Project kick-off: folding solar panel for 12 V batteries

Campers, boat owners and van users want to recharge a lead-acid battery away from the mains. We will make a folding solar panel with its own charge control, carried like a briefcase and stood on level ground beside the vehicle. Planned volume is 10,000 a year. It is a middle-priced product.

Targets:
- At least 100 W of rated panel output at 1,000 W/m2 and 25 C.
- Folded, at most 480 x 650 x 110 mm over everything that sticks out, to fit boat and van lockers.
- At most 12 kg, carried in one hand. The carrying point must take a 300 N upward pull.
- Set up and packed by one person without tools, with no more than 30 N on any fastening.
- At least three tilt settings, which together span 30 to 50 degrees or more. It stands under its own weight; users fold it in strong wind.
- People will pick it up half open. A panel section that hangs from its neighbour must damage nothing.
- Connects to battery posts of 16 to 20 mm, up to 2.5 m away.
- Must not overcharge the battery or drain it at night. Reversed or touching connections must do no harm.
- Ten seasons outdoors in rain, sun and salt air, with sand wiped off the light-catching face.

We are a small maker of metal and plastic outdoor equipment. Assembly is by hand at benches, and any mould may have one slide at most. We do not make solar cells or glass.

## Design

**How much cell area, and in how many leaves**

Good back-contact cells turn about 22% of sunlight into power, so 100 W needs 0.45 m2 of cells. The locker allows a face of 480 x 650 mm.

Two leaves would be simplest. Cut in thirds, a 125 mm wafer gives cells of 125 x 41.7 mm and at most 1.15 W. The largest face takes 3 columns of 14, so two leaves give 84 x 1.15 = 97 W, which is too little. Four leaves with frames 25 mm deep would fold to about 122 mm, which is too thick.

Three leaves it is, each 414 x 558 mm with 3 columns of 12 cells. Their cell area is 0.184 m2 a leaf, which gives 40 W, or 121 W in all. Thirty-six cells in series work at 36 x 0.56 = 20 V. Hot cells lose about a tenth of that and still stay well above a battery's 14.4 V.

**Glass that can be wiped**

A plastic-faced panel would be lighter, but sand and ten seasons of wiping would scratch it. Tempered glass 3.2 mm thick weighs 5.4 kg for three panes (409 x 553 x 3.2 mm each), and the 12 kg limit allows that. The cells lie between two 0.6 mm films of clear, rubbery EVA, with a white PET backsheet behind.

The frame is a 6063-T6 extrusion with 1.2 mm walls. Its 5.6 mm slot holds the 4.7 mm laminate in silicone, laps it by 6 mm and leaves 1.3 mm at the edge. The 25 mm depth leaves 18.6 mm behind the backsheet, and a junction box with lid and adhesive bed takes 17.5 mm.

**Which faces meet when it folds**

If both outer leaves wrapped round the same side, the second hinge would have to span a whole extra leaf. A Z-fold needs the same 5.6 mm gap at both folds. The price is that one pane travels facing outward.

The front and middle leaves close back to back. Their recesses then form one cavity, which the charge controller needs: its cover stands 9.8 mm out of the front frame. The middle and rear leaves close glass to glass. ASA corner guards stop the frames from touching and serve as feet.

The first fold's hinges are riveted to the rear flanges. At the second fold the front lips are too narrow for rivets, so the plates go on the side walls. If the panel is lifted by its rear leaf, this fold stops at 180 degrees and the weight tries to peel the plates off. At worst the middle leaf sticks out flat and the front leaf hangs from its far edge. At about 33 N a leaf, that gives 33 x 0.21 + 33 x 0.42 = 21 N m. These hinges are therefore 139 mm long with five rivets a plate.

A jerk adds to that, so the pair must bear twice as much, 42 N m. The pins lie 27.8 mm from the frames' rear edges, where the guards meet, so each hinge is pulled with 42,000 / 27.8 / 2 = 755 N. That bends a plate most at its rivets, 13.8 mm from the pin. The section there is (139 - 5 x 3.3) x 1.2 x 1.2 / 6 = 29.4 mm3, which gives 755 x 13.8 / 29.4 = 354 MPa. Soft strip yields at 230 MPa, or 27 N m for the pair. A jerk of 1.3 times the weight would use that up and could drop two glass leaves on someone's feet. The long plates are therefore stamped from quarter-hard strip, which yields at 500 MPa or more and can still be curled to an inside radius of 1.6 mm. Each rivet then pulls on the rail's wall with 755 x 26.8 / 13 / 5 = 311 N, and I estimate that the wall gives way at about 4 x 3.14 x 170 x 1.2 x 1.2 / 4 = 770 N.

Lifted by its front leaf, face down, the panel loads the first fold as much. There 755 N a hinge uncurls three 8.5 mm knuckles: 755 x 2.2 / (25.5 x 1.2 x 1.2 / 6) = 271 MPa. These plates are still soft strip, so they need the quarter-hard too.

**Standing three loose leaves up**

Two legs on the middle leaf would let the front leaf fold backward. The legs therefore stand at the two outer edges. Each is a 15 x 10 mm aluminium bar that reaches 335 mm from its pivot, which lies 84 mm above the leaf's middle. A stay runs in the leg's slot, and a knob screws its collar into one of five seats: stowed, or tilts of about 55, 45, 35 and 23 degrees.

The second fold can still close toward the sun, so each side of it must stand alone on its lower edge and its own leg. At 55 degrees the centre of mass falls at most 161 mm behind the lower edge, and the support there reaches about 179 mm.

**Holding it shut and carrying it**

Two draw latches, stainless but for a brass cross pin, sit on top, each at the end away from the hinge that it locks. A 7 mm rubber buffer is squeezed into the 5.6 mm seam, which takes up tolerances and loads the loop with an estimated 160 N. Shut, that pull passes 1 mm under the lever's pivot and so keeps it closed. Lifting takes (160 x 1 + 0.4 x 160 x 3.25) / 26.5 = 14 N at the tongue, with friction of 0.4.

The handle is on the middle leaf, near the pack's centre. Its bail is 6 mm C45 rod. At 300 N spread along the 94 mm grip, the moment at mid-span is 150 x (61.5 - 23.5) = 5,700 N mm, or 269 MPa. Drawn rod this thin yields at 500 MPa or more.

**From the cells to the battery**

The leaves run in parallel, 2 A each. A tracking converter would use the spare voltage, but it adds an inductor and cost. A pulsed switch is enough for a middle-priced product. Two transistors back to back block discharge at night. The control program is to keep them off unless it reads 9 to 15 V at the clips, so reversed or touching clips draw nothing. A 15 A fuse sits near the red clip.

The rear leaf's lead crosses the second fold lengthwise, between two bushes 140 mm apart. Opening then untwists the cable instead of pulling it, and its 3.5 mm cores lie in the 5.6 mm gap. The battery lead is stowed as a coil behind the front leaf. Its clips park on separate prongs of a glass-filled nylon fork, so that they cannot short the output if the control program fails.

**Making 10,000 a year**

- Rails are extruded, mitred, drilled in a jig where they take fittings, and anodised. Every blind rivet goes into the hollow chamber or the flange.
- Hinge plates, latch bases, levers and keepers, terminals and handle mounts are stamped. Curls and bends keep at least one thickness of inside radius, except at the handle's front stop, which has half.
- Guards, boxes, lids, the controller cover, leg clips and the clip fork are injection moulded with draft. The junction box and the controller gasket need one slide each; the others need none.
- Films are cut on steel-rule dies. Legs, stays and leg bases start as sawn bar.
- We buy glass, cells, diodes, glands, cable, fuse, clips, knobs, rivets and standard screws.

**Order of assembly**

1. Lay up and solder the cells on the glass, then laminate.
2. Build each leg on its rail. Seal the laminate's edge, fit the long rails, then press on the short rails with their corner keys; one already carries the clip fork.
3. Bond the boxes, solder the leads and close the lids.
4. Fit the controller and battery lead to the front leaf.
5. Hinge the middle leaf to it, then the rear leaf.
6. Bond the guards, then rivet on latches and handle.

**Check against the brief**

- Output: met by calculation, rated 120 W. The pulsed switch passes current, not power, so a battery at 13 V receives about 6 x 13 = 78 W.
- Folded size: met, 426 x 580 x 96 mm with the handle laid forward, where the grip sets the 96 mm. Laid to the rear, the handle makes it 585 mm high and 109 mm deep, only 1 mm inside the limit. Tolerances and the bail's play can use that up, so its reach must be cut by a few millimetres.
- Mass: met, 10 kg: glass 5.4, films and cells 1.3, rails 1.4, the rest about 2.
- 300 N pull: to be tested. The handle mount's foot sees about 130 MPa at its rivets, a thin margin for mild steel. DC01 may yield at 140 MPa, so the mounts need a stronger grade. A jerk before the bail has swung upright loads its bends harder.
- No tools, 30 N: to be tested. I estimate 14 N to open a latch and 17 N to shut it. Knobs, leg clips and battery clips are still to be measured.
- Tilt: met, four steps from 23 to 55 degrees.
- Standing: to be tested. Nothing locks the folds open, and the legs are sized for the panel's weight, not for someone leaning on it.
- Hanging section: not yet met. At 2 x 21 = 42 N m the long hinge plates see 354 MPa, and their strip yields at 500 MPa or more. The first fold's soft plates would yield, so their strip must change first. The hinges must be tested at that load before release, because one that tears off could drop two glass leaves on someone's feet.
- Battery reach: met. Posts: to be tested. The coil's 4.5 turns of 85 mm radius give 2.4 m, and the runs at its ends bring the free lead to about 2.8 m. The bought clips must be tried on 16 to 20 mm posts.
- Charge control: to be tested on the first boards, with shorted and reversed clips, a full battery and no light. Their circuit isn't in the model yet. There is no setting for battery type.
- Ten seasons outdoors: to be tested. The rear leaf's lead is exposed along the second fold. Paint will wear off where the steel bail turns, so bail and mounts need zinc beneath it.
- One slide a mould: met.
- Cost: not costed. Solid-bar legs use more metal than they need. One bypass diode a leaf is cheap, but shade on a few cells can lose that leaf's whole output and overheat them. With the leaves in parallel the diode cannot bypass them, so a hot-spot test must show whether the string needs dividing.

design.py (build123d, millimetres) builds the pieces and their assembly, and ends with product, the parts list, where each made piece names the folder of its shop programs. Its other words: bodies: what moves as one, the first standing still; joins: how the copies of a body hold; joints: a tree, each at 0 in the pose drawn; after: joints that move first; holds_by: the pair that keeps a setting, or hand, or load; stops: copies that meet at the end of a range; loops: pins that close a linkage; followers: pushed along until they touch; cables: drawn only; order: each copy with the way it comes from, and how far; show: about six seconds of the product at work; comes_out: pulls right out; along: threaded on before the wire is fixed; pushed: stays until it is moved on; bends: pressed aside as the other moves; yearly: how many are made in a year; spec: the ratings, loads, sizes and flows of such a product. Part 1 of 2:

FILE: design.py
"""Three-leaf folding solar charger, 120 W, for a 12 V battery."""
from math import asin, atan2, cos, degrees, hypot, radians, sin, sqrt, tan

from build123d import *


# Frame of one leaf. Depths run from the sunny face, insets from the outer wall.
WIDTH, HEIGHT, DEPTH = 414, 558, 25
WALL, LIP = 1.2, 8.5
SLOT, FLANGE = 5.6, 21  # slot for the laminate and rear flange
CHAMBER = 2 * WALL + SLOT  # depth at which the hollow chamber begins
CHAMBER_MIDDLE = (CHAMBER + DEPTH - WALL) / 2
KEY_ARM, KEY_WIDTH, KEY_GRIP, KEY_TOOTH = 28, 15, 0.04, 6  # corner keys
STAKE, STAKE_WIDTH = 0.8, 6  # each rail is staked behind a tooth of both its keys
GUARD, GUARD_CHEEK, GUARD_ARM, GUARD_FACE, GUARD_DRAFT = 2.8, 2.5, 42, 14, 0.25
PITCH = DEPTH + 2 * GUARD  # from leaf to leaf; latched, the guards' cheeks stay 0.6 apart
CENTRE, TOP = GUARD + HEIGHT / 2, GUARD + HEIGHT

# Laminate: 36 cell thirds in series give 24 V open and 40 W.
WAFER, WAFER_CORNER, COLUMN_GAP, ROW_GAP, COLUMNS, ROWS = 125, 12.5, 2, 1.5, 3, 12
CELL_HEIGHT = WAFER / 3
COLUMN, ROW = WAFER + COLUMN_GAP, CELL_HEIGHT + ROW_GAP
FIELD_DROP = 6  # the cells lie this far below the leaf's centre
PANE = (WIDTH - 5, HEIGHT - 5)
GLASS, EVA, CELL, FOIL, FILM, BACKSHEET = 3.2, 0.6, 0.17, 0.15, 0.05, 0.3  # layers
# In the vacuum laminator the two EVA films melt round the cells and foils, fuse face to face and cure at 150 C.
# They leave no void, and are drawn flat, with the string sunk into them
LAMINATE = GLASS + 2 * EVA + BACKSHEET
GLASS_AT = WALL + (SLOT - LAMINATE) / 2
CELL_AT, BACK_AT = GLASS_AT + GLASS + EVA - CELL, GLASS_AT + LAMINATE
PAD_X, TAB, MID_TAB, TAB_REACH, SPINE = 43, 12, 36, 5, 4.2  # three solder tabs on each cell edge
RIBBON, LANE, TAIL, RIBBON_R, RIBBON_SLOT = 5, 28, 11, 0.5, (4, 8)  # lead-outs
BUS_AT, BUS_TAB = ROWS * ROW / 2 - 18, 16  # bus bars lie on film behind the end cells, with tabs to their pads
POLE = 11  # ribbons, terminals and glands lie this far each side of the box's centre

# Junction box: with its lid and a 1 mm silicone bed it stays inside the frame's depth
BOX, BOX_AT, BOX_WALL, BOX_R = (48, 48, 14.5), 10, 2, 4
GLAND_D, GLAND_PITCH, GLAND_THREAD, GLAND_X, GLAND_Z = 8, 1.25, 7, 39, 7.5  # M8 cable glands
TERMINAL, TERMINAL_ENDS, TERMINAL_WIDTH, TERMINAL_TAB = 0.6, (2, 24), 17, 8
PEG, PEG_HOLE, PEGS = 3, 3.2, (6, 12)
LEAD = 3.5  # each core of a flat, fine-stranded, weatherproof twin cable, 2 x 1.5 mm2

# Hinges
SHEET = 1.2  # stainless strip of hinges, latch bases and keepers
KNUCKLE, KNUCKLE_PLAY = 8.5, 0.2
HINGE_R, HINGE_NECK, HINGE_CURL, PIN = GUARD, GUARD + 0.3, 290, 3
FLANGE_HOLES = 15  # inset of all holes in the rear flange
# Each kind: from the leaf's centre, knuckles, the plate's width on the rail, the rivets' place across and along it
HINGES = {"short": (163, 6, FLANGE, FLANGE_HOLES, (-16, 16)),  # first fold, on the flanges
          "long": (160, 16, DEPTH - 1, 11, (-56, -28, 0, 28, 56))}  # second fold, on the side walls; a pair must bear 42 N m at the stop
HINGE_LENGTH = {kind: count * (KNUCKLE + KNUCKLE_PLAY) - KNUCKLE_PLAY for kind, (_, count, *_) in HINGES.items()}
TIP_LENGTH, TIP_COLLAR, TIP_NECK, TIP_BORE, TIP_DEPTH = 7, 1, 4.6, 2.97, 4.6
TIP_BALL = TIP_LENGTH - HINGE_R
TIP_WAIST = TIP_BALL - sqrt(HINGE_R**2 - (TIP_NECK / 2) ** 2)
PIN_END, PIN_CHAMFER, PIN_KNURL = 4, 0.3, 3.5  # both ends are knurled for the tips
RIVET, RIVET_HOLE = 3.2, 3.3  # blind rivets ISO 15983

# Draw latches, past centre when shut. Points are (toward the keeper, above the rail), from the base's rivets.
LATCH_X, LATCH_BACK = 129, 2  # both stand this far behind the middle of their rail, so that all rivets meet the rails' chambers
BASE_RIVETS, KEEPER_Y, KEEPER_RIVETS = (-4.8, 4.8), 27.6, (-12, 12)
PIVOT, PIVOT_D = (8.5, 6), 2  # shut, the pull passes 1 under the pivot
CROSS, CROSS_D, CROSS_LENGTH, CROSS_R = (-8, 5.6), 4.5, 28, 1.2
BASE_WIDTH, BASE_BACK, BASE_FRONT, BASE_R = 24, -12, 4.5, 8
EAR_R, EAR_SPAN, BASE_NECK, LEVER_OPEN = 2.5, 14.6, 9, 68  # the open lever's nose stops on the ears
SHEET_R, HOLE_PLAY = 3, 0.1  # corners of stampings; pins in their punched holes
LEVER_SHEET, LEVER_WIDTH, LEVER_TOP, SHOULDER_R, SKIRT_R = 0.8, 18.4, 10, 3.2, 4
SKIRT_Z, LEVER_HEEL, LEVER_CHIN, HEEL_SLOPE, CHIN_SLOPE = 1.3, -10, 10, 42, 60  # the sides rise from the base at both ends
LEVER_TIP, TONGUE_R, NOSE_AT, NOSE_R = -18, 6, 7.5, 10
KEEPER_WIDTH, KEEPER_EAR, KEEPER_FRONT, KEEPER_R = 33, 4.8, 6.5, 8
HOOK_WIDTH, HOOK_START, HOOK_R, HOOK_CURL, HOOK_RELIEF, HOOK_CORNER = 15, -1.3, 3.2, 190, 1.5, 1.5
HOOK = (KEEPER_Y + HOOK_START, SHEET + HOOK_R)  # centre of the hook's curl
WIRE, LOOP_X, LOOP_R = 2.2, 11.5, 3.3
LOOP_HEAD, LOOP_TAIL = (3.2, 1.1), 2.2  # each end is upset behind the cross pin, from this much wire
LOOP_SPAN = hypot(HOOK[0] - CROSS[0], HOOK[1] - CROSS[1]) - HOOK_R + WIRE / 2 + HOLE_PLAY  # from the cross pin to the loop's bar
LOOP_TILT = degrees(atan2(HOOK[1] - CROSS[1], HOOK[0] - CROSS[0]))
BUFFER = (20, 7, 7)  # 60 Shore A, squeezed 20 % in the seam: 160 N on the loop, so a lever shuts with 17 N and lifts with 14 N

# Handle
BAIL, BAIL_X, BAIL_REACH, BAIL_R, BAIL_STUB = 6, 61.5, 48, 9, 20
GRIP_D, GRIP_LENGTH = 18, 94
HANDLE_Y, HANDLE_Z = 53, 7.7
MOUNT_SHEET, MOUNT_X, MOUNT_LENGTH, MOUNT_FOOT, MOUNT_BORE, MOUNT_CURL = 2, 38.5, 30, 19.5, 6.8, 265
MOUNT_RIVETS, MOUNT_RIVET_Y, BIG_RIVET, BIG_RIVET_HOLE = (-8, 8), -12.5, 4, 4.2
WING, STOP_WIDTH, STOP_HEIGHT, STOP_R, STOP_RELIEF = 12, 9, 5.5, 1, 5  # two stops keep the grip above the rails, laid either way
HANDLE_REST, HANDLE_BACK = (degrees(atan2(STOP_HEIGHT - HANDLE_Z, reach) + asin(BAIL / 2 / hypot(STOP_HEIGHT - HANDLE_Z, reach)))
                            for reach in (MOUNT_FOOT - MOUNT_SHEET, MOUNT_BORE / 2 + MOUNT_SHEET))
HANDLE_SWING = 180 - HANDLE_REST - HANDLE_BACK

# Legs, on the open array's two outer rails. Their spreads tilt it 55, 45, 35 and 23 degrees
LEG_Z, LEG_DEPTH, LEG_LENGTH, LEG_BAR, SPREADS = 84, 17.5, 335, (15, 10), (60, 83, 106, 130)
BOLT, BOLT_PITCH, BOLT_HOLE, BOLT_LENGTH, LEG_STUD, WASHER = 6, 1, 6.2, 50, 40, (18, 6.4, 1.6)  # the lock nut holds the leg snug between nylon washers
SLEEVE, SLEEVE_WALL = 8, 0.8  # it keeps the bolt from crushing the rail
BOLT_HEAD, BOLT_WASHER, WAVE_WASHER = (12, 4.6), (12, 6.4, 1.6), (12, 6.4, 0.5)  # the head stands on both, outside the left rail
LEG_BASE, LEG_BASE_ENDS, LEG_BASE_R = (15, 14), (-30, 120), 0.5  # a bar in the rail's corner carries both pivots
LEG_BASE_RIVETS = [(-20, 19), (20, 13), (50, 19), (80, 13)]  # (along, depth)
FOOT_WALL, FOOT_DEPTH, FOOT_SOLE, FOOT_GRIP, FOOT_PIP, FOOT_HOLE = 1.5, 16, 3, 0.6, 1.2, 4.3
LEG_CLIP_X, LEG_CLIP_WIDTH, LEG_CLIP_WALL, LEG_CLIP_PLAY, BARB = 270, 14, 1.6, 0.3, 1  # the stowed leg's stop and catch
# A stay turns below each leg. Its stud runs in the leg's slot, where a knob's collar screws down into a seat
STAY_X, STAY_LENGTH, STAY_BAR, STAY_TAIL, STAY_PLAY = 110, 200, (15, 3), 6.5, 0.2
STAY_PIN, STAY_SINK, STAY_THREAD, SCREW_SLOT, SCREW_RELIEF = 6, 9.6, 12, (1.2, 1.2), (3.7, 2)  # relief DIN 76-B
STUD, STUD_PITCH, STUD_LENGTH, SLOT_WIDTH = 5, 0.8, 25, 5.4  # M5
KNOB, KNOB_COLLAR, SEAT, SEAT_DEPTH = (16, 9), (10, 6), 10.4, 1.5
SEATS = [STAY_X * cos(a) + sqrt(STAY_LENGTH**2 - (STAY_X * sin(a)) ** 2) for a in map(radians, (0, *SPREADS))]
LEG_SLOT, LEG_SPREAD = (SEATS[-1] + (SLOT_WIDTH - STUD) / 2, SEATS[0] + 1), SPREADS[-1]
STAY_ANGLE = degrees(asin(STAY_X * sin(radians(LEG_SPREAD)) / STAY_LENGTH))  # between stay and leg at full spread
BASE_INSET, LEG_BASE_Y = LIP + LEG_BASE[1], DEPTH - WALL - LEG_DEPTH - LEG_BASE[0] / 2
STAY_INSET, LEG_INSET = BASE_INSET + STAY_PLAY, BASE_INSET + STAY_PLAY + STAY_BAR[1]
LEG_TOP = LEG_INSET + LEG_BAR[1]

# Charge controller: sealed, in the front leaf's top corner, with its leads downward
CONTROLLER_X, CONTROLLER_RIVETS = -132, (-28, 28)
PLATE_SIDES, PLATE_ENDS, PLATE_STEP, PLATE_RISE, PLATE_SHEET = (-66, 54), (9.5, 100), 22.5, 14, 1.5  # a Z under the top rail's flange
POST = (FLANGE_HOLES - WIDTH / 2 - CONTROLLER_X, 92)  # a standoff ties its lower edge to the leg rail's flange
BOARD, BOARD_Y, STANDOFF, STANDOFF_D = (92, 58, 1.6), 62, 6, 4.2
BOARD_SCREWS = [(x, y) for x in (-40, 40) for y in (-23, 23)]
BLOCKS, BLOCK_Y, BLOCK_PITCH = (-25, -11, 3, 25), 22, 5.08  # screw terminals: three leaves, then the battery
SEAL_WASHER = (7, 3.2, 0.5)  # under each cover screw, which is set in thread sealant
LAMPS = [(18, -21), (26, -21)]  # they shine through the clear cover
GAP_PAD, GAP_PAD_AT = (40, 15, 5), (11, 10)  # it leads the pass transistors' heat to the plate and the frame
COVER, COVER_WALL, COVER_R, BOARD_TOP = (100, 66, 23.5), 2, 4, STANDOFF + BOARD[2] - PLATE_SHEET
GASKET, GASKET_WIDTH, SQUEEZE = 3, 5, 0.6
RIM, ENTRY = GASKET - SQUEEZE, BOARD_TOP + 4.5  # heights of the cover's rim and of the leads over the plate
NOTCH, NOTCH_FLANK, NOTCH_SQUEEZE, LEAD_GRIP = (76, 15), 70, 1.2, 0.3  # the gasket's block is wedged in this notch and grips each core

# The battery clips are parked on an insulating fork on the bottom rail
HOLDER_X, HOLDER, HOLDER_WALL, HOLDER_DEPTH, HOLDER_HOLE = -114, (40, 25, 11), 2, 12.5, 7.2
HOLDER_FLOOR, HOLDER_R, HOLDER_DRAFT = 1.7, 1, 0.5  # the washer nips the floor, then seats on the screw's shoulder
# Its screw is DIN 923 M5, whose pan head stands under the rail, inside the guards' height. The shoulder keeps the rail from being crushed
HOLDER_HEAD, HOLDER_SHOULDER, HOLDER_THREAD, HOLDER_WASHER, HOLDER_NUT = (11, 2.7), (7, 10), 7, (10, 5.3, 1), (8, 4.7)
CLIP_BITE, CLIP_THICKNESS, CLIP_END = 9, 11, (72, -11.5, 5.5)  # the lead is crimped into one handle
CLIP_GAP = HOLDER_WALL - 2 * (HOLDER[1] - CLIP_BITE) * tan(radians(HOLDER_DRAFT))  # the prong's thickness at the jaws' tips
FUSE_SIZE, FUSE_AT = (32, 24, 12), (-85, 55)  # the fuse lies in the red lead, next to its clip

# Leads from each leaf's box to the controller: (leaf, x, y down, height over the backsheet, direction)
TIE_Z, FOLD_Z = 3.5, 27
BIGHT_Z = 22  # a bight at the first fold leaves 30 of slack when the leaves are open
ALONG, RISING, FALLING = (-1, 0, 0), (0, -1, 0), (0, 1, 0)
# At the second fold the cable runs along the seam between two bushes, one high and one low. Opening untwists it by
# half a turn and frees only 5 of its length; it then lies flat in the 5.6 gap between the rails
BUSH_Z, BUSH_HOLE, BUSH_BEND = 70, 12.7, 7
HIGH, LOW, BUSH_HEIGHT = -BUSH_Z - FIELD_DROP, BUSH_Z - FIELD_DROP, CHAMBER_MIDDLE - BACK_AT
CROSSING = [(2, LIP - WIDTH / 2, HIGH, BUSH_HEIGHT, ALONG), (2, -GUARD - WIDTH / 2, HIGH + BUSH_BEND, BUSH_HEIGHT, FALLING),
            (1, WIDTH / 2 + GUARD, LOW - BUSH_BEND, BUSH_HEIGHT, FALLING), (1, WIDTH / 2 - LIP, LOW, BUSH_HEIGHT, ALONG)]
ROUTES = [
    [(0, 90, -45, 12, RISING), (0, 20, -135, TIE_Z, ALONG), (0, -80, -135, TIE_Z, ALONG)],
    [(1, 90, 20, 9, FALLING), (1, 20, 42, TIE_Z, ALONG), (1, -100, 42, TIE_Z, ALONG), (1, -168, -8, FOLD_Z, RISING),
     (0, 122, -48, BIGHT_Z, RISING), (0, 168, -88, FOLD_Z, RISING), (0, 110, -110, TIE_Z, ALONG), (0, -80, -110, TIE_Z, ALONG)],
    [(2, 90, -40, 9, RISING), (2, 20, HIGH, TIE_Z, ALONG), (2, -140, HIGH, TIE_Z, ALONG), *CROSSING, (1, 140, LOW, TIE_Z, ALONG),
     (1, -120, LOW + 10, TIE_Z, ALONG), (1, -180, 30, FOLD_Z, RISING), (0, 134, -10, BIGHT_Z, RISING), (0, 180, -50, FOLD_Z, RISING),
     (0, 120, -85, TIE_Z, ALONG), (0, -80, -85, TIE_Z, ALONG)],
]

# Battery lead, 3 m: from the clips, round a strapped coil, through a clamp on the bottom rail to the controller
COIL_X, COIL_Y, COIL_R, COIL_QUARTERS = 75, 140, 85, 19
COIL_TOP = TIE_Z + LEAD * COIL_QUARTERS / 4
COIL = [(0, COIL_X + COIL_R * s, COIL_Y - COIL_R * c, COIL_TOP - LEAD * k / 4, (c, s, 0))
        for k in range(COIL_QUARTERS) for c, s in [(cos(radians(90 * k)), sin(radians(90 * k)))]]
CLAMP_X, CLAMP_REACH, CLAMP_WIDTH, CLAMP_HOLE, STRAP = -5, 11.5, 9, 4.3, 1.5  # P-clip DIN 3016, band 9
BATTERY_ROUTE = [*COIL, (0, CLAMP_X, HEIGHT / 2 - FIELD_DROP - FLANGE_HOLES - CLAMP_REACH, DEPTH - LEAD - BACK_AT, ALONG),
                 (0, -45, 190, TIE_Z, RISING), (0, -45, -30, TIE_Z, RISING), (0, -60, -110, 12, RISING)]
TIES = [station for route in (*ROUTES, BATTERY_ROUTE) for station in route if station[3] == TIE_Z]

HINGE_HOLES = {kind: [(s * z + x, across) for s in (-1, 1) for x in along] for kind, (z, _, _, across, along) in HINGES.items()}
BASE_HOLES = [(x - LEG_Z, depth, BIG_RIVET_HOLE, LIP - WALL, LIP) for x, depth in LEG_BASE_RIVETS]
KEEPER_HOLES = {s: [(s * LATCH_X + x, DEPTH / 2 + LATCH_BACK + s * (PITCH - KEEPER_Y), RIVET_HOLE, 0, WALL) for x in KEEPER_RIVETS] for s in (1, -1)}
MOUNT_DEPTH = PITCH + GUARD + DEPTH - HANDLE_Y - MOUNT_RIVET_Y
# Each rail: its length, holes in the walls (along, depth, diameter, from inset, to inset), holes in the flange (along, diameter)
RAILS = {
    "leg_side": (HEIGHT, BASE_HOLES + [(-LEG_Z, LEG_DEPTH, SLEEVE + HOLE_PLAY, 0, LIP)],
                 [(LEG_CLIP_X - LEG_Z, RIVET_HOLE), (POST[1] - HEIGHT / 2, RIVET_HOLE)]),
    "rear_leg": (HEIGHT, [(-x, *rest) for x, *rest in BASE_HOLES], [(LEG_Z - LEG_CLIP_X, RIVET_HOLE)]),
    "flange_hinge": (HEIGHT, [], [(x, RIVET_HOLE) for x, _ in HINGE_HOLES["short"]]),
    "wall_hinge": (HEIGHT, [(*at, RIVET_HOLE, 0, WALL) for at in HINGE_HOLES["long"]] + [(-BUSH_Z, CHAMBER_MIDDLE, BUSH_HOLE, 0, LIP)], []),
    "bottom": (WIDTH, [], []),
    "front_bottom": (WIDTH, [(HOLDER_X, HOLDER_DEPTH, HOLDER_HOLE, 0, LIP)], [(CLAMP_X, BIG_RIVET_HOLE)]),
    "front_top": (WIDTH, KEEPER_HOLES[1], [(-CONTROLLER_X - x, RIVET_HOLE) for x in CONTROLLER_RIVETS]),
    "rear_top": (WIDTH, KEEPER_HOLES[-1], []),
    "handle": (WIDTH, [(s * LATCH_X + x, DEPTH / 2 - LATCH_BACK, RIVET_HOLE, 0, WALL) for s in (-1, 1) for x in BASE_RIVETS]
               + [(s * MOUNT_X + x, MOUNT_DEPTH, BIG_RIVET_HOLE, 0, LIP) for s in (-1, 1) for x in MOUNT_RIVETS], []),
}
BASED, CORNER = (Align.CENTER, Align.CENTER, Align.MIN), Align.MIN
HUNG = (Align.CENTER, Align.CENTER, Align.MAX)


def bent(thickness, start, heading, *steps):
    """Section of a bent strip. A length runs straight; (inside radius, angle) turns left."""
    with BuildSketch() as section:
        with BuildLine():
            at, way = Vector(start), Vector(1, 0).rotate(Axis.Z, heading)
            for step in steps:
                run = JernArc(at, way, step[0] + thickness / 2, step[1]) if isinstance(step, tuple) else Line(at, at + way * step)
                at, way = run @ 1, run % 1
        trace(line_width=thickness)
    return section.sketch


def rounded(corners):
    """Face from corners (x, y) or (x, y, radius)."""
    with BuildSketch() as outline:
        Polygon(*[c[:2] for c in corners], align=None)
        for c in corners:
            if len(c) == 3:
                fillet(outline.vertices().sort_by_distance(c[:2])[0], c[2])
    return outline.sketch


# ---- Frame

def rail_section():
    with BuildSketch() as section:
        add(rounded([(0, 0, 1), (DEPTH, 0, 1), (DEPTH, FLANGE, 0.4), (DEPTH - WALL, FLANGE, 0.4), (DEPTH - WALL, LIP, 0.4),
                     (WALL + SLOT, LIP, 0.4), (WALL + SLOT, WALL, 0.4), (WALL, WALL, 0.4), (WALL, LIP, 0.4), (0, LIP, 0.4)]))
        with Locations((CHAMBER, WALL)):
            RectangleRounded(DEPTH - WALL - CHAMBER, LIP - 2 * WALL, 0.4, align=CORNER, mode=Mode.SUBTRACT)
    return section.sketch


def make_rail(kind, staked=True):
    """Extruded rail, mitred at both ends: x along it, y the depth, z the inset."""
    length, wall_holes, flange_holes = RAILS[kind]
    with BuildPart() as rail:
        with BuildSketch(Plane.YZ):
            add(rail_section())
        extrude(amount=length / 2, both=True)
        for s in (-1, 1):
            split(bisect_by=Plane((s * length / 2, 0, 0), z_dir=(-s, 0, -1)))
        for x, y, d, start, end in wall_holes:
            with Locations((x, y, start)):
                Cylinder(d / 2, end - start, align=BASED, mode=Mode.SUBTRACT)
        for x, d in flange_holes:
            with Locations(Location((x, DEPTH, FLANGE_HOLES), (90, 0, 0))):
                Cylinder(d / 2, WALL, align=BASED, mode=Mode.SUBTRACT)
        if staked:  # a wedge of the chamber's inner wall is pushed in
            valley = length / 2 - WALL - KEY_ARM + KEY_TOOTH
            for z, mode in ((LIP - WALL, Mode.ADD), (LIP, Mode.SUBTRACT)):
                with BuildSketch(Plane.XZ.offset(-CHAMBER_MIDDLE)):
                    Polygon((valley - 1, z), (valley - 1 + STAKE, z - STAKE), (valley + 2.5, z), align=None)
                    mirror(about=Plane.YZ)
                extrude(amount=STAKE_WIDTH / 2, both=True, mode=mode)
    return rail.part


def key_outline():
    """An L whose arms carry saw-tooth ribs, slightly over the chamber's width."""
    crest = LIP - 2 * WALL + KEY_GRIP
    root = crest - 1
    arm = [(KEY_ARM - 1.5, 0), (KEY_ARM, 0.8), (KEY_ARM, root)]
    for x in range(KEY_ARM, 12, -KEY_TOOTH):
        arm += [(x - 3, crest), (x - KEY_TOOTH + 1, crest), (x - KEY_TOOTH, root)]
    return [(0, 0), *arm, (root, root), *[(y, x) for x, y in reversed(arm)]]


def make_corner_key():
    with BuildPart() as key:
        with BuildSketch():
            Polygon(*key_outline(), align=None)
        extrude(amount=KEY_WIDTH / 2, both=True)
    return key.part

def make_corner_guard():
    """L-shaped cap about the frame's corner, its arms along x and z."""
    edge, half, d = GUARD_FACE - GUARD, DEPTH / 2, GUARD_DRAFT
    side = [(half + GUARD_CHEEK - d, -GUARD, 0.8), (half + GUARD_CHEEK, edge), (half + d, edge), (half, 0, 0.8)]
    mitre = Plane((0, 0, 0), z_dir=(1, 0, -1))
    with BuildPart() as guard:
        with BuildSketch(Plane.YZ.offset(-GUARD)):
            add(rounded(side + [(-y, *rest) for y, *rest in reversed(side)]))
        extrude(amount=GUARD_ARM)
        split(bisect_by=mitre)
        mirror(about=mitre)
        with BuildSketch(Plane.XZ):  # round the outer corner
            with Locations((-GUARD, -GUARD)):
                RectangleRounded(2 * GUARD_ARM, 2 * GUARD_ARM, 1, align=CORNER)
        extrude(amount=PITCH, both=True, mode=Mode.INTERSECT)
        with Locations((GUARD_ARM / 2 - GUARD, 0, -GUARD - 1.8)):
            Sphere(2.2, mode=Mode.SUBTRACT)  # dimple
    return guard.part

# ---- Laminate: x across the leaf, y down it, z away from the sun

def sheet(thickness, slots=False):
    with BuildPart() as layer:
        with BuildSketch():
            Rectangle(*PANE)
            if slots:  # for the ribbons
                with Locations((0, FIELD_DROP - POLE), (0, FIELD_DROP + POLE)):
                    RectangleRounded(*RIBBON_SLOT, 1, mode=Mode.SUBTRACT)
        extrude(amount=thickness)
    return layer.part


def make_glass():
    return sheet(GLASS)


def make_front_encapsulant():
    return sheet(EVA)


def make_rear_encapsulant():
    return sheet(EVA, slots=True)


def make_backsheet():
    return sheet(BACKSHEET, slots=True)


def make_cell(end):
    """A third of a wafer; an end third keeps two of its cut corners."""
    with BuildPart() as cell:
        with BuildSketch() as face:
            Rectangle(WAFER, CELL_HEIGHT)
            if end:
                chamfer(face.vertices().group_by(Axis.Y)[0], WAFER_CORNER)
        extrude(amount=CELL)
    return cell.part


def foil(*strips, thickness=FOIL):
    """Flat foil from rectangles (x, y, length, width)."""
    with BuildPart() as piece:
        with BuildSketch():
            for x, y, length, width in strips:
                with Locations((x, y)):
                    Rectangle(length, width)
        extrude(amount=thickness)
    return piece.part


def make_cell_link():
    """A spine behind the gap between two cells, with three tabs onto each."""
    return foil((0, 0, 2 * PAD_X, SPINE), *[(x, 0, tab, 2 * TAB_REACH) for x, tab in ((-PAD_X, TAB), (0, MID_TAB), (PAD_X, TAB))])


def bus_bar(end, *columns):
    """A spine that begins at the first column's outer pad, with three tabs onto each column's end cell."""
    start = columns[0] - PAD_X - TAB / 2
    return foil(((start + end) / 2, 0, end - start, RIBBON), *[(c + x, -BUS_TAB / 2, TAB, BUS_TAB) for c in columns for x in (-PAD_X, 0, PAD_X)])


def make_column_bridge():  # joins the end cells of two columns
    return bus_bar((COLUMN + TAB) / 2 + PAD_X, -COLUMN / 2, COLUMN / 2)


def make_end_bus():  # from the string's last cell to the lane between two columns
    return bus_bar(RIBBON / 2, -COLUMN / 2)


def make_insulator():  # under the bus bars, down the lane and across to the box; it leaves the pads free
    top, head, low = TAB_REACH - ROWS * ROW / 2, RIBBON - BUS_AT, LANE / 2 + 1
    return foil((0, (top + head) / 2, 2 * (COLUMN + PAD_X + TAB), head - top), (-COLUMN / 2, (top + low) / 2, LANE, low - top),
                (-COLUMN / 4, -POLE, COLUMN / 2 + 2 * RIBBON, 2 * RIBBON), thickness=FILM)


def make_return_ribbon():  # from the end bus along the lane
    return foil(((BUS_AT - POLE) / 2, 0, BUS_AT - POLE + RIBBON, RIBBON))


def make_lead_ribbon():  # from the lane to the box, where its tail stands up
    reach = (COLUMN + RIBBON) / 2
    with BuildPart() as ribbon:
        with BuildSketch(Plane.XZ):
            add(bent(FOIL, (-reach, FOIL / 2), 0, reach - RIBBON_R - FOIL / 2, (RIBBON_R, 90), TAIL - RIBBON_R - FOIL))
        extrude(amount=RIBBON / 2, both=True)
    return ribbon.part


def string():
    """Each piece of a leaf's circuit with its places, about the centre of the cells' sunny faces."""
    cells = [[cell_place(c, r) * Rot(0, 0, 180 * (c % 2 if r % 3 == 1 else r % 3 // 2)) for c, r in group] for group in (PLUS_CELLS, MINUS_CELLS, MID_CELLS)]
    on_film = CELL + FILM
    return [(make_cell(end=True), cells[0]), (make_cell(end=True), cells[1]), (make_cell(end=False), cells[2]),
            (make_cell_link(), [cell_place(c, r + 0.5) * Pos(0, 0, CELL) for c, r in LINKS]),
            *[(piece, [turn * at for turn in HALF_TURNS]) for piece, at in (
                (make_insulator(), Pos(0, 0, CELL)), (make_column_bridge(), Pos(COLUMN / 2, -BUS_AT, on_film)),
                (make_end_bus(), Pos(-COLUMN / 2, -BUS_AT, on_film)), (make_lead_ribbon(), Pos(0, -POLE, on_film)),
                (make_return_ribbon(), Pos(-COLUMN / 2, -POLE, on_film + FOIL) * Rot(0, 0, -90)))]]


def make_edge_seal():  # sealant that fills the slot round the laminate
    with BuildPart() as seal:
        Box(WIDTH - 2 * WALL, HEIGHT - 2 * WALL, SLOT)
        chamfer(seal.edges().filter_by(Plane.XY), 0.3)
        Box(WIDTH - 2 * LIP, HEIGHT - 2 * LIP, SLOT, mode=Mode.SUBTRACT)
        Box(*PANE, LAMINATE, mode=Mode.SUBTRACT)
    return seal.part


# ---- Junction box, about the ribbons' tails

def make_junction_box(staked=True, bore=GLAND_D):
    length, width, height = BOX
    with BuildPart() as box:
        with BuildSketch(Plane.XY.offset(height)):
            with Locations((BOX_AT, 0)):
                RectangleRounded(length, width, BOX_R)
        extrude(amount=-height, taper=1)
        with BuildSketch(Plane.YZ.offset(GLAND_X)):  # bosses for the glands
            with Locations((-POLE, GLAND_Z), (POLE, GLAND_Z)):
                Circle(GLAND_D / 2 + BOX_WALL + 0.2)
        extrude(amount=BOX_AT + length / 2 - 1 - GLAND_X, taper=-1)
        with BuildSketch(Plane.XY.offset(height)):
            with Locations((BOX_AT, 0)):
                RectangleRounded(length - 2 * BOX_WALL, width - 2 * BOX_WALL, BOX_R - BOX_WALL)
        extrude(amount=BOX_WALL - height, taper=1, mode=Mode.SUBTRACT)
        fillet(box.faces().filter_by(Plane.XY).sort_by(Axis.Z)[1].edges(), 0.8)
        for y in (-POLE, POLE):
            with Locations(Location((GLAND_X, y, GLAND_Z), (0, -90, 0))):
                Cylinder(bore / 2, 8, align=BASED, mode=Mode.SUBTRACT)
            with Locations((-1, y, 0)):  # window for the ribbon
                Box(5, RIBBON + 5, BOX_WALL, align=BASED, mode=Mode.SUBTRACT)
            with Locations(*[(x, y, BOX_WALL) for x in PEGS]):  # pegs, heat-staked over the terminal
                Cylinder(PEG / 2, TERMINAL + (0 if staked else 2.25), align=BASED)
                if staked:
                    with Locations((0, 0, TERMINAL)):
                        Cylinder(0.75 * PEG, 1, align=BASED)
    return box.part


def make_box_lid():
    length, width, _ = BOX
    with BuildPart() as lid:
        with BuildSketch():
            RectangleRounded(length, width, BOX_R)
        extrude(amount=BOX_WALL, taper=3)
        with BuildSketch():  # locating lip
            RectangleRounded(length - 2 * BOX_WALL - 0.3, width - 2 * BOX_WALL - 0.3, BOX_R - BOX_WALL)
            offset(amount=-1.2, mode=Mode.SUBTRACT)
        extrude(amount=-1.5)
        fillet(lid.faces().filter_by(Plane.XY).group_by(Axis.Z)[1].sort_by(SortBy.AREA)[-1].edges(), 0.6)
    return lid.part


def make_terminal():
    """A foot for the lead and the diode, and an upright tab for the ribbon."""
    (near, far), t = TERMINAL_ENDS, TERMINAL
    with BuildPart() as terminal:
        with BuildSketch(Plane.XZ):
            add(bent(t, (FOIL / 2 + t / 2, TERMINAL_TAB), -90, TERMINAL_TAB - 2 * t, (t, 90), near))
        extrude(amount=TERMINAL_TAB / 2, both=True)
        with BuildSketch():
            with Locations(((near + far) / 2, 0)):
                RectangleRounded(far - near, TERMINAL_WIDTH, 1)
        extrude(amount=t)
        with Locations(*[(x, 0) for x in PEGS]):
            Cylinder(PEG_HOLE / 2, 4 * t, mode=Mode.SUBTRACT)
    return terminal.part


def make_diode():  # DO-214AB
    with BuildPart() as diode:
        with Locations((0, 0, 0.2)):
            Box(5.9, 6.9, 2.1, align=BASED)
        with GridLocations(0, 6.7, 1, 2):
            Box(3, 1.3, 1.2, align=BASED)
    return diode.part


def make_gland():
    with BuildPart() as gland:
        Cylinder(GLAND_D / 2, GLAND_THREAD, align=HUNG)
        with BuildSketch():
            RegularPolygon(5.5, 6, major_radius=False)
        extrude(amount=3)
        Cylinder(GLAND_D / 2, 5, align=BASED)
        with Locations((0, 0, 5)):
            Cylinder(6, 11, align=BASED)
        chamfer(gland.edges().sort_by(Axis.Z)[-1], 3, 1.5)
        Cylinder(LEAD / 2, 60, mode=Mode.SUBTRACT)
    return gland.part


# ---- Hinges

def knuckles(kind):
    """Where one plate's knuckles begin and end along the pin."""
    starts = [k * (KNUCKLE + KNUCKLE_PLAY) - HINGE_LENGTH[kind] / 2 for k in range(0, HINGES[kind][1], 2)]
    return [(x, x + KNUCKLE) for x in starts]


def make_hinge_plate(kind):
    """The pin lies along x. Two like plates make one hinge."""
    (_, _, width, across, along), neck, half = HINGES[kind], HINGE_NECK, HINGE_LENGTH[kind] / 2
    with BuildPart() as plate:
        with BuildSketch(Plane.XY.offset(-HINGE_R)):
            add(rounded([(-half, neck), (half, neck), (half, HINGE_R + width, SHEET_R), (-half, HINGE_R + width, SHEET_R)]))
            with Locations(*[(x, HINGE_R + across) for x in along]):
                Circle(RIVET_HOLE / 2, mode=Mode.SUBTRACT)
        extrude(amount=SHEET)
        for start, end in knuckles(kind):
            with BuildSketch(Plane.YZ.offset(start)):
                add(bent(SHEET, (neck, SHEET / 2 - HINGE_R), 180, neck, (HINGE_R - SHEET, -HINGE_CURL)))
            extrude(amount=end - start)
    return plate.part


def make_ball_tip():
    with BuildPart() as tip:
        with BuildSketch(Plane.XZ):
            with BuildLine():
                Polyline((0, TIP_LENGTH), (0, TIP_DEPTH + 0.5), (TIP_BORE / 2, TIP_DEPTH), (TIP_BORE / 2, 0), (HINGE_R, 0), (HINGE_R, TIP_COLLAR),
                         (TIP_NECK / 2, 2 * TIP_COLLAR), (TIP_NECK / 2, TIP_WAIST))
                ThreePointArc((TIP_NECK / 2, TIP_WAIST), (HINGE_R, TIP_BALL), (0, TIP_LENGTH))
            make_face()
        revolve(axis=Axis.Z)
    return tip.part


def make_hinge_pin(kind):
    with BuildPart() as pin:
        Cylinder(PIN / 2, HINGE_LENGTH[kind] + 2 * PIN_END)
        chamfer(pin.edges().filter_by(GeomType.CIRCLE), PIN_CHAMFER)
    return pin.part


def make_rivet(d, grip, head_d, head, tail_d, tail):
    """A rivet as set: its head stands on z = 0."""
    with BuildPart() as rivet:
        with BuildSketch(Plane.XZ):
            Polygon((0, -grip - tail), (tail_d / 2 - 0.5, -grip - tail), (tail_d / 2, -grip - 0.3), (tail_d / 2, -grip), (d / 2, -grip), (d / 2, 0),
                    (head_d / 2, 0), (head_d / 2, 0.3), (head_d / 4, head), (0, head), align=None)
        revolve(axis=Axis.Z)
    return rivet.part


# ---- Latches: x across, y toward the keeper

def make_latch_base():
    half, neck = BASE_WIDTH / 2, EAR_SPAN / 2 - 2 * SHEET
    with BuildPart() as base:
        with BuildSketch(Plane.XZ.offset(-PIVOT[0])):
            rise = PIVOT[1] + EAR_R - 2 * SHEET
            add(bent(SHEET, (SHEET / 2 - EAR_SPAN / 2, PIVOT[1] + EAR_R), -90, rise, (SHEET, 90), 2 * neck, (SHEET, 90), rise))
        extrude(amount=EAR_R, both=True)
        with BuildSketch(Plane.YZ):
            with Locations((PIVOT[0], 0)):
                SlotCenterToCenter(2 * PIVOT[1], 2 * EAR_R, rotation=90)
            with Locations(PIVOT):
                Circle((PIVOT_D + HOLE_PLAY) / 2, mode=Mode.SUBTRACT)
        extrude(amount=half, both=True, mode=Mode.INTERSECT)
        with BuildSketch():
            add(rounded([(-half, BASE_BACK, BASE_R), (half, BASE_BACK, BASE_R), (half, BASE_FRONT, SHEET), (-half, BASE_FRONT, SHEET)]))
            Rectangle(BASE_NECK, PIVOT[0], align=(Align.CENTER, Align.MIN))
            with Locations(*[(x, 0) for x in BASE_RIVETS]):
                Circle(RIVET_HOLE / 2, mode=Mode.SUBTRACT)
        extrude(amount=SHEET)
    return base.part


def lever_form(inset):
    """The lever's skin, or a face that far inside it: round shoulders that run down into a round nose."""
    tail, front, foot = 2 * LEVER_TIP, NOSE_AT + NOSE_R - inset, -SHOULDER_R
    with BuildPart() as form:
        with BuildSketch(Plane.YZ):
            add(rounded([(tail, foot), (front, foot), (front, LEVER_TOP - inset, NOSE_R - inset), (tail, LEVER_TOP - inset)]))
        extrude(amount=LEVER_WIDTH / 2 - inset, both=True)
        fillet([e for e in form.edges().filter_by(Axis.X, reverse=True) if e.center().Y > tail + 1 and e.center().Z > foot + 1], SHOULDER_R - inset)
    return form.part


def make_latch_lever():
    """A pressed shell whose sides rest on the base; its tongue is lifted by a finger."""
    half, front, rise = LEVER_WIDTH / 2 + 0.5, NOSE_AT + NOSE_R, LEVER_TOP
    with BuildPart() as lever:
        add(lever_form(0))
        add(lever_form(LEVER_SHEET), mode=Mode.SUBTRACT)
        with BuildSketch(Plane.YZ):
            add(rounded([(LEVER_HEEL - rise / tan(radians(HEEL_SLOPE)), SKIRT_Z + rise), (LEVER_HEEL, SKIRT_Z, SKIRT_R),
                         (LEVER_CHIN, SKIRT_Z, SKIRT_R), (LEVER_CHIN + rise / tan(radians(CHIN_SLOPE)), SKIRT_Z + rise)]))
            for at, d in ((PIVOT, PIVOT_D), (CROSS, CROSS_D)):
                with Locations(at):
                    Circle((d + HOLE_PLAY) / 2, mode=Mode.SUBTRACT)
        extrude(amount=half, both=True, mode=Mode.INTERSECT)
        with BuildSketch():
            add(rounded([(-half, LEVER_TIP, TONGUE_R), (half, LEVER_TIP, TONGUE_R), (half, front), (-half, front)]))
        extrude(amount=SKIRT_Z + rise, mode=Mode.INTERSECT)
    return lever.part


def make_cross_pin():
    """It lies along x and turns in the lever; the loop's legs pass through its ends."""
    with BuildPart() as pin:
        Cylinder(CROSS_D / 2, CROSS_LENGTH, rotation=(0, 90, 0))
        fillet(pin.edges().filter_by(GeomType.CIRCLE), CROSS_R)
        with Locations((LOOP_X, 0), (-LOOP_X, 0)):
            Cylinder((WIRE + HOLE_PLAY) / 2, CROSS_D, rotation=(90, 0, 0), mode=Mode.SUBTRACT)
    return pin.part


def make_latch_loop(upset=True):
    """A wire U, about the cross pin's axis."""
    end = -CROSS_D / 2 - (0 if upset else LOOP_TAIL)
    with BuildPart() as loop:
        with BuildLine() as path:
            FilletPolyline((LOOP_X, end), (LOOP_X, LOOP_SPAN), (-LOOP_X, LOOP_SPAN), (-LOOP_X, end), radius=LOOP_R)
        with BuildSketch(Plane.XZ.offset(-end)):
            with Locations((LOOP_X, 0)):
                Circle(WIRE / 2)
        sweep(path=path.line)
        if upset:
            with BuildSketch(Plane.XZ.offset(-end)):
                with Locations((LOOP_X, 0), (-LOOP_X, 0)):
                    Circle(LOOP_HEAD[0] / 2)
            extrude(amount=LOOP_HEAD[1])
            fillet(loop.edges().group_by(Axis.Y)[0], LOOP_HEAD[1] / 2)
    return loop.part


def keeper_outline():
    """Half of the plate: from the hook's root, round the relief and the ear to the front edge."""
    ear, half = HOOK_WIDTH / 2 + HOOK_RELIEF, KEEPER_WIDTH / 2
    return [(ear, HOOK_START), (ear, -KEEPER_EAR, SHEET), (half, -KEEPER_EAR, SHEET_R), (half, KEEPER_EAR, SHEET_R), (ear, KEEPER_FRONT, KEEPER_R)]


def make_keeper():
    """A plate with two ears; the tab between them is curled up into a hook."""
    side = keeper_outline()
    with BuildPart() as keeper:
        with BuildSketch():
            add(rounded(side + [(-x, *rest) for x, *rest in reversed(side)]))
            with Locations((0, HOOK_START)), GridLocations(HOOK_WIDTH + HOOK_RELIEF, 0, 2, 1):
                Circle(HOOK_RELIEF / 2, mode=Mode.SUBTRACT)
            with Locations(*[(x, 0) for x in KEEPER_RIVETS]):
                Circle(RIVET_HOLE / 2, mode=Mode.SUBTRACT)
        extrude(amount=SHEET)
        with BuildSketch(Plane.YZ):
            add(bent(SHEET, (KEEPER_EAR, SHEET / 2), 180, KEEPER_EAR - HOOK_START, (HOOK_R, -HOOK_CURL)))
        extrude(amount=HOOK_WIDTH / 2, both=True)
        fillet(keeper.edges().filter_by(GeomType.LINE).filter_by(lambda e: e.length < 2 * SHEET and e.center().Z > HOOK[1]), HOOK_CORNER)
    return keeper.part


def make_buffer():  # at its free thickness, in the middle of the seam
    with BuildPart() as buffer:
        with BuildSketch():
            RectangleRounded(*BUFFER[:2], 1)
        extrude(amount=BUFFER[2])
    return buffer.part


# ---- Handle: it turns about x

def make_bail():
    with BuildPart() as bail:
        with BuildLine() as path:
            FilletPolyline((BAIL_STUB, 0), (BAIL_X, 0), (BAIL_X, -BAIL_REACH), (-BAIL_X, -BAIL_REACH), (-BAIL_X, 0), (-BAIL_STUB, 0), radius=BAIL_R)
        with BuildSketch(Plane.YZ.offset(BAIL_STUB)):
            Circle(BAIL / 2)
        sweep(path=path.line)
    return bail.part


def make_grip():
    with BuildPart() as grip:
        with BuildSketch(Plane.YZ):
            with Locations((-BAIL_REACH, 0)):
                Circle(GRIP_D / 2)
                Circle(BAIL / 2, mode=Mode.SUBTRACT)
        extrude(amount=GRIP_LENGTH / 2, both=True)
        fillet(grip.edges().filter_by(GeomType.CIRCLE).group_by(SortBy.RADIUS)[-1], 2)
    return grip.part


def make_handle_mount():
    """A foot, a short upright and a curl round the bail's end. A wing at one end has a stop at each edge, for the bail's left arm."""
    t, half = MOUNT_SHEET, MOUNT_LENGTH / 2
    flat, tip = MOUNT_BORE / 2 - t, -half - WING
    with BuildPart() as mount:
        with BuildSketch(Plane.YZ):
            add(bent(t, (-MOUNT_FOOT, t / 2), 0, MOUNT_FOOT + flat, (t, 90), HANDLE_Z - 2 * t, (MOUNT_BORE / 2, MOUNT_CURL)))
        extrude(amount=half, both=True)
        fillet(mount.edges().filter_by(Axis.Z).group_by(Axis.Y)[0], SHEET_R)
        with BuildSketch(Plane.YZ.offset(tip)):  # the wing and its rear stop
            add(bent(t, (STOP_RELIEF - MOUNT_FOOT, t / 2), 0, MOUNT_FOOT - STOP_RELIEF + flat, (t, 90), STOP_HEIGHT - 2 * t))
        extrude(amount=WING)
        with BuildSketch(Plane.YZ.offset(tip)):  # the front stop
            add(bent(t, (t / 2 - MOUNT_FOOT, STOP_HEIGHT), -90, STOP_HEIGHT - t - STOP_R, (STOP_R, 90), STOP_RELIEF))
        extrude(amount=STOP_WIDTH)
        with Locations(*[(x, MOUNT_RIVET_Y) for x in MOUNT_RIVETS]):
            Cylinder(BIG_RIVET_HOLE / 2, 2 * t, mode=Mode.SUBTRACT)
    return mount.part


# ---- Legs: the bolt lies along z, the leg hangs along x, y lies across the leaf's depth

def make_leg_base():
    """It lies against the rail's inner wall and flange. Turned over, it serves the other rail."""
    (width, height), (start, end) = LEG_BASE, LEG_BASE_ENDS
    with BuildPart() as base:
        with BuildSketch(Plane.YZ.offset(start)):
            with Locations((LEG_BASE_Y, 0)):
                RectangleRounded(width, height, LEG_BASE_R)
        extrude(amount=end - start)
        for x, y, d in [(0, 0, BOLT), (STAY_X, 0, STUD), *[(x, depth - LEG_DEPTH, BIG_RIVET_HOLE) for x, depth in LEG_BASE_RIVETS]]:
            with Locations((x, y)):  # the first two are tapped
                Cylinder(d / 2, height, mode=Mode.SUBTRACT)
    return base.part


def make_leg():
    width, thickness = LEG_BAR
    with BuildPart() as leg:
        with BuildSketch():
            Rectangle(LEG_LENGTH, width, align=(Align.MIN, Align.CENTER))
            Circle(width / 2)
            Circle(BOLT_HOLE / 2, mode=Mode.SUBTRACT)
            with Locations((LEG_LENGTH - FOOT_DEPTH / 2, 0)):
                Circle(FOOT_HOLE / 2, mode=Mode.SUBTRACT)
            SlotCenterPoint((sum(LEG_SLOT) / 2, 0), (LEG_SLOT[1], 0), SLOT_WIDTH, mode=Mode.SUBTRACT)
        extrude(amount=thickness)
        with Locations(*[(x, 0, thickness) for x in SEATS]):
            Cylinder(SEAT / 2, SEAT_DEPTH, align=HUNG, mode=Mode.SUBTRACT)
    return leg.part

def make_stay():
    width, thickness = STAY_BAR
    with BuildPart() as stay:
        with Locations((-STAY_TAIL, 0)):
            Box(STAY_TAIL + STAY_LENGTH + width / 2, width, thickness, align=(Align.MIN, Align.CENTER, Align.MIN))
        with Locations((0, 0, thickness)):
            CounterSinkHole((STAY_PIN + HOLE_PLAY) / 2, STAY_SINK / 2, counter_sink_angle=90)
        with Locations((STAY_LENGTH, 0, thickness)):
            Hole(STUD / 2)
    return stay.part


def stay_screw_outline(rolled=True):
    """The shoulder seats on the leg base at z = 0 and leaves the stay free."""
    top, rim, blank = STAY_PLAY + STAY_BAR[1] - HOLE_PLAY, STAY_SINK / 2 - 3 * HOLE_PLAY, (STUD - 0.65 * STUD_PITCH) / 2
    neck, run_out = SCREW_RELIEF[0] / 2, SCREW_RELIEF[1]
    tail = [(STUD / 2, -STAY_THREAD), (STUD / 2, -run_out), (neck, -run_out), (neck, 0)] if rolled else [(blank, -STAY_THREAD), (blank, 0)]
    return [(0, -STAY_THREAD), *tail, (STAY_PIN / 2, 0), (STAY_PIN / 2, top - 0.1 - rim + STAY_PIN / 2), (rim, top - 0.1), (rim, top), (0, top)]

def make_stay_screw():
    outline = stay_screw_outline()
    with BuildPart() as screw:
        with BuildSketch(Plane.XZ):
            Polygon(*outline, align=None)
        revolve(axis=Axis.Z)
        with Locations((0, 0, outline[-1][1])):
            Box(STAY_SINK, *SCREW_SLOT, align=HUNG, mode=Mode.SUBTRACT)
    return screw.part


def make_leg_clip(drilled=True):
    """A box in the rail's corner, a floor that stops the leg, and a barbed arm: x is the depth, y the inset."""
    w, back, near, far = LEG_CLIP_WALL, DEPTH - WALL, STAY_INSET - LEG_CLIP_PLAY, LEG_TOP + LEG_CLIP_PLAY
    floor, over, tip = LEG_DEPTH - LEG_BAR[0] / 2, LEG_DEPTH + LEG_BAR[0] / 2 + 0.1, DEPTH + GUARD_CHEEK - 0.1
    with BuildPart() as clip:
        with BuildSketch():
            Polygon((floor - w, LIP), (back - 0.5, LIP), (back, LIP + 0.5), (back, near), (floor, near), (floor, far - 0.3), (floor + 0.3, far),
                    (over - LEG_CLIP_PLAY, far), (over + BARB, LEG_TOP - BARB), (tip, far), (tip, far + w), (floor - w + 1, far + w), (floor - w, far + w - 1), align=None)
            with Locations((floor, LIP + w)):
                Rectangle(back - w - floor, near - LIP - 2 * w, align=CORNER, mode=Mode.SUBTRACT)
        extrude(amount=LEG_CLIP_WIDTH / 2, both=True, taper=0.5)
        if drilled:
            with Locations(Location((back, FLANGE_HOLES, 0), (0, 90, 0))):
                Cylinder(RIVET_HOLE / 2, 3 * w, mode=Mode.SUBTRACT)
    return clip.part


def make_stud(d, length):
    with BuildPart() as stud:
        Cylinder(d / 2, length, align=BASED)
    return stud.part


def make_lock_nut():
    with BuildPart() as nut:
        with BuildSketch():
            RegularPolygon(5, 6, major_radius=False)
        extrude(amount=5.2)
        Cylinder(4.6, 7, align=BASED)
        Cylinder(BOLT / 2, 7, align=BASED, mode=Mode.SUBTRACT)
    return nut.part


def make_foot():
    with BuildPart() as foot:
        with BuildSketch(Plane.XY.offset(-FOOT_SOLE)):
            RectangleRounded(LEG_BAR[0] + 2 * FOOT_WALL, LEG_BAR[1] + 2 * FOOT_WALL, FOOT_WALL)
        extrude(amount=FOOT_SOLE + FOOT_DEPTH)
        fillet(foot.edges().group_by(Axis.Z)[0], 1)
        Box(LEG_BAR[0] - FOOT_GRIP, LEG_BAR[1] - FOOT_GRIP, FOOT_DEPTH, align=BASED, mode=Mode.SUBTRACT)
        with Locations(*[(0, s * (LEG_BAR[1] / 2 + 0.1), FOOT_DEPTH / 2) for s in (-1, 1)]):
            Sphere(FOOT_PIP)  # pips that snap into the leg's hole
    return foot.part


def ring(outside, bore, height):
    with BuildPart() as piece:
        Cylinder(outside / 2, height, align=BASED)
        Cylinder(bore / 2, height, align=BASED, mode=Mode.SUBTRACT)
    return piece.part


def make_bolt_sleeve():
    return ring(SLEEVE, SLEEVE - 2 * SLEEVE_WALL, LIP)


def make_screw(d, length, head_d, head):
    with BuildPart() as screw:
        Cylinder(head_d / 2, head, align=BASED)
        fillet(screw.edges().sort_by(Axis.Z)[-1], head / 2)
        with Locations((0, 0, head)):  # cross recess
            Box(d, d / 5, head, mode=Mode.SUBTRACT)
            Box(d / 5, d, head, mode=Mode.SUBTRACT)
        Cylinder(d / 2, length, align=HUNG)
    return screw.part


def make_knob():
    (d, height), (collar_d, collar) = KNOB, KNOB_COLLAR
    with BuildPart() as knob:
        Cylinder(collar_d / 2, collar, align=BASED)
        with BuildSketch(Plane.XY.offset(collar)):
            Circle(d / 2)
            with PolarLocations(d / 2 + 1, 8):
                Circle(2.2, mode=Mode.SUBTRACT)
        extrude(amount=height)
        Cylinder(STUD / 2, collar + height, align=BASED, mode=Mode.SUBTRACT)
    return knob.part


def make_lead_bush():  # it snaps behind the rail's inner wall and lines both walls
    r = BUSH_HOLE / 2 - 0.05
    with BuildPart() as bush:
        with BuildSketch(Plane.XZ):
            Polygon((5.3, -0.2), (r, -0.2), (r, 5), (r + 0.45, LIP - WALL), (r, LIP - WALL), (r, LIP), (7.35, LIP), (7.35, LIP + 1.6),
                    (5.3, LIP + 1.6), (4.75, LIP + 1), (4.75, 0.4), align=None)
        revolve(axis=Axis.Z)
        with Locations((0, 0, LIP)), PolarLocations(0, 2, angular_range=180):  # slits leave four fingers
            Box(2 * BUSH_HOLE, 1.5, 2 * LIP, align=HUNG, mode=Mode.SUBTRACT)
    return bush.part


# ---- Controller: y down from the top rail, z toward the leaf's back

def make_controller_plate():
    (left, right), (top, bottom), t = PLATE_SIDES, PLATE_ENDS, PLATE_SHEET
    with BuildPart() as plate:
        with BuildSketch(Plane.YZ.offset(left)):
            add(bent(t, (bottom, t / 2), 180, bottom - PLATE_STEP - 1.5 * t, (t, -90), PLATE_RISE - 4 * t, (t, 90), PLATE_STEP - 1.5 * t - top))
        extrude(amount=right - left)
        corners = plate.edges().filter_by(Axis.Z).group_by(Axis.Y)
        fillet(corners[0] + corners[-1], SHEET_R)
        with Locations(POST, *[(x, BOARD_Y + y) for x, y in BOARD_SCREWS]):
            Cylinder(STANDOFF_D / 2, 2 * t, mode=Mode.SUBTRACT)
        with Locations(*[(x, FLANGE_HOLES, PLATE_RISE) for x in CONTROLLER_RIVETS]):
            Cylinder(RIVET_HOLE / 2, 2 * t, mode=Mode.SUBTRACT)
    return plate.part


def make_board():
    with BuildPart() as board:
        with BuildSketch():
            Rectangle(*BOARD[:2])
            with Locations(*BOARD_SCREWS):
                Circle(1.6, mode=Mode.SUBTRACT)
        extrude(amount=BOARD[2])
    return board.part


def make_gap_pad():
    with BuildPart() as pad:
        Box(*GAP_PAD, align=BASED)
    return pad.part


def make_controller_cover():
    (length, width, height), w = COVER, COVER_WALL
    with BuildPart() as cover:
        with BuildSketch(Plane.XY.offset(RIM)):
            RectangleRounded(length, width, COVER_R)
        extrude(amount=height - RIM, taper=1)
        fillet(cover.edges().group_by(Axis.Z)[-1], 2.5)
        with BuildSketch(Plane.XY.offset(RIM)):
            RectangleRounded(length - 2 * w, width - 2 * w, COVER_R - w)
        extrude(amount=height - RIM - w, taper=1, mode=Mode.SUBTRACT)
        fillet(cover.faces().filter_by(Plane.XY).sort_by(Axis.Z)[-2].edges(), 1)
        with Locations(*[(x, y, BOARD_TOP) for x, y in BOARD_SCREWS]):  # wells that press the board down and set the gasket's squeeze
            Cone(5.5, 5.8, height - w - BOARD_TOP, align=BASED)
            Cylinder(1.7, w, align=BASED, mode=Mode.SUBTRACT)
            with Locations((0, 0, w)):
                Cone(3.8, 4.1, height - w - BOARD_TOP, align=BASED, mode=Mode.SUBTRACT)
        with BuildSketch(Plane.XZ.offset(-width / 2)):
            Trapezoid(*NOTCH, NOTCH_FLANK, align=(Align.CENTER, Align.MIN))
        extrude(amount=1.5 * w, mode=Mode.SUBTRACT)
    return cover.part


def make_controller_gasket():
    """A flat frame under the cover's rim, with a block that the cores are threaded through."""
    past = (GASKET_WIDTH - COVER_WALL) / 2
    length, width = COVER[0] + 2 * past, COVER[1] + 2 * past
    with BuildPart() as gasket:
        with BuildSketch():
            RectangleRounded(length, width, COVER_R + past)
            offset(amount=-GASKET_WIDTH, mode=Mode.SUBTRACT)
        extrude(amount=GASKET)
        with BuildSketch(Plane.XZ.offset(-width / 2)):
            Trapezoid(NOTCH[0] + NOTCH_SQUEEZE, NOTCH[1] + NOTCH_SQUEEZE, NOTCH_FLANK, align=(Align.CENTER, Align.MIN))
            with Locations(*[(x + s * BLOCK_PITCH / 2, ENTRY) for x in BLOCKS for s in (-1, 1)]):
                Circle((LEAD - LEAD_GRIP) / 2, mode=Mode.SUBTRACT)
        extrude(amount=GASKET_WIDTH)
    return gasket.part


# ---- Battery lead's fittings

def make_clip_holder():
    """Each clip bites a prong of its own, so the poles stay apart and off the frame."""
    width, height, length = HOLDER
    with BuildPart() as holder:
        with BuildSketch():
            Rectangle(length, width)
        extrude(amount=height, taper=HOLDER_DRAFT)
        with BuildSketch(Plane.XY.offset(HOLDER_FLOOR)):
            Rectangle(2 * length, width - 2 * HOLDER_WALL)
        extrude(amount=height, taper=-HOLDER_DRAFT, mode=Mode.SUBTRACT)
        fillet(holder.edges().filter_by(Axis.X).group_by(Axis.Z)[1], HOLDER_R)
        Cylinder(HOLDER_HOLE / 2, 2 * HOLDER_WALL, mode=Mode.SUBTRACT)
    return holder.part


def make_holder_screw():
    (head_d, head), (shoulder_d, shoulder) = HOLDER_HEAD, HOLDER_SHOULDER
    with BuildPart() as screw:
        Cylinder(head_d / 2, head, align=BASED)
        fillet(screw.edges().sort_by(Axis.Z)[-1], head / 2)
        with Locations((0, 0, head)):
            Box(head_d, *SCREW_SLOT, align=HUNG, mode=Mode.SUBTRACT)
        Cylinder(shoulder_d / 2, shoulder, align=HUNG)
        Cylinder(STUD / 2, shoulder + HOLDER_THREAD, align=HUNG)
    return screw.part


def make_holder_nut():
    flats, height = HOLDER_NUT
    with BuildPart() as nut:
        with BuildSketch():
            RegularPolygon(flats / 2, 6, major_radius=False)
            Circle(STUD / 2, mode=Mode.SUBTRACT)
        extrude(amount=height)
    return nut.part


def make_battery_clip():
    with BuildPart() as clip:
        with BuildSketch():
            Polygon((0, CLIP_GAP / 2), (CLIP_BITE, CLIP_GAP / 2), (13, 3.5), (21, 3.5), (23, 0), (34, 0), (36, 3), (72, 9), (72, 14), (28, 7), (14, 8), (0, 3), align=None)
            mirror(about=Plane.XZ)
        extrude(amount=CLIP_THICKNESS)
    return clip.part


def make_fuse_holder():
    with BuildPart() as holder:
        Box(*FUSE_SIZE)
        fillet(holder.edges(), 2)
    return holder.part
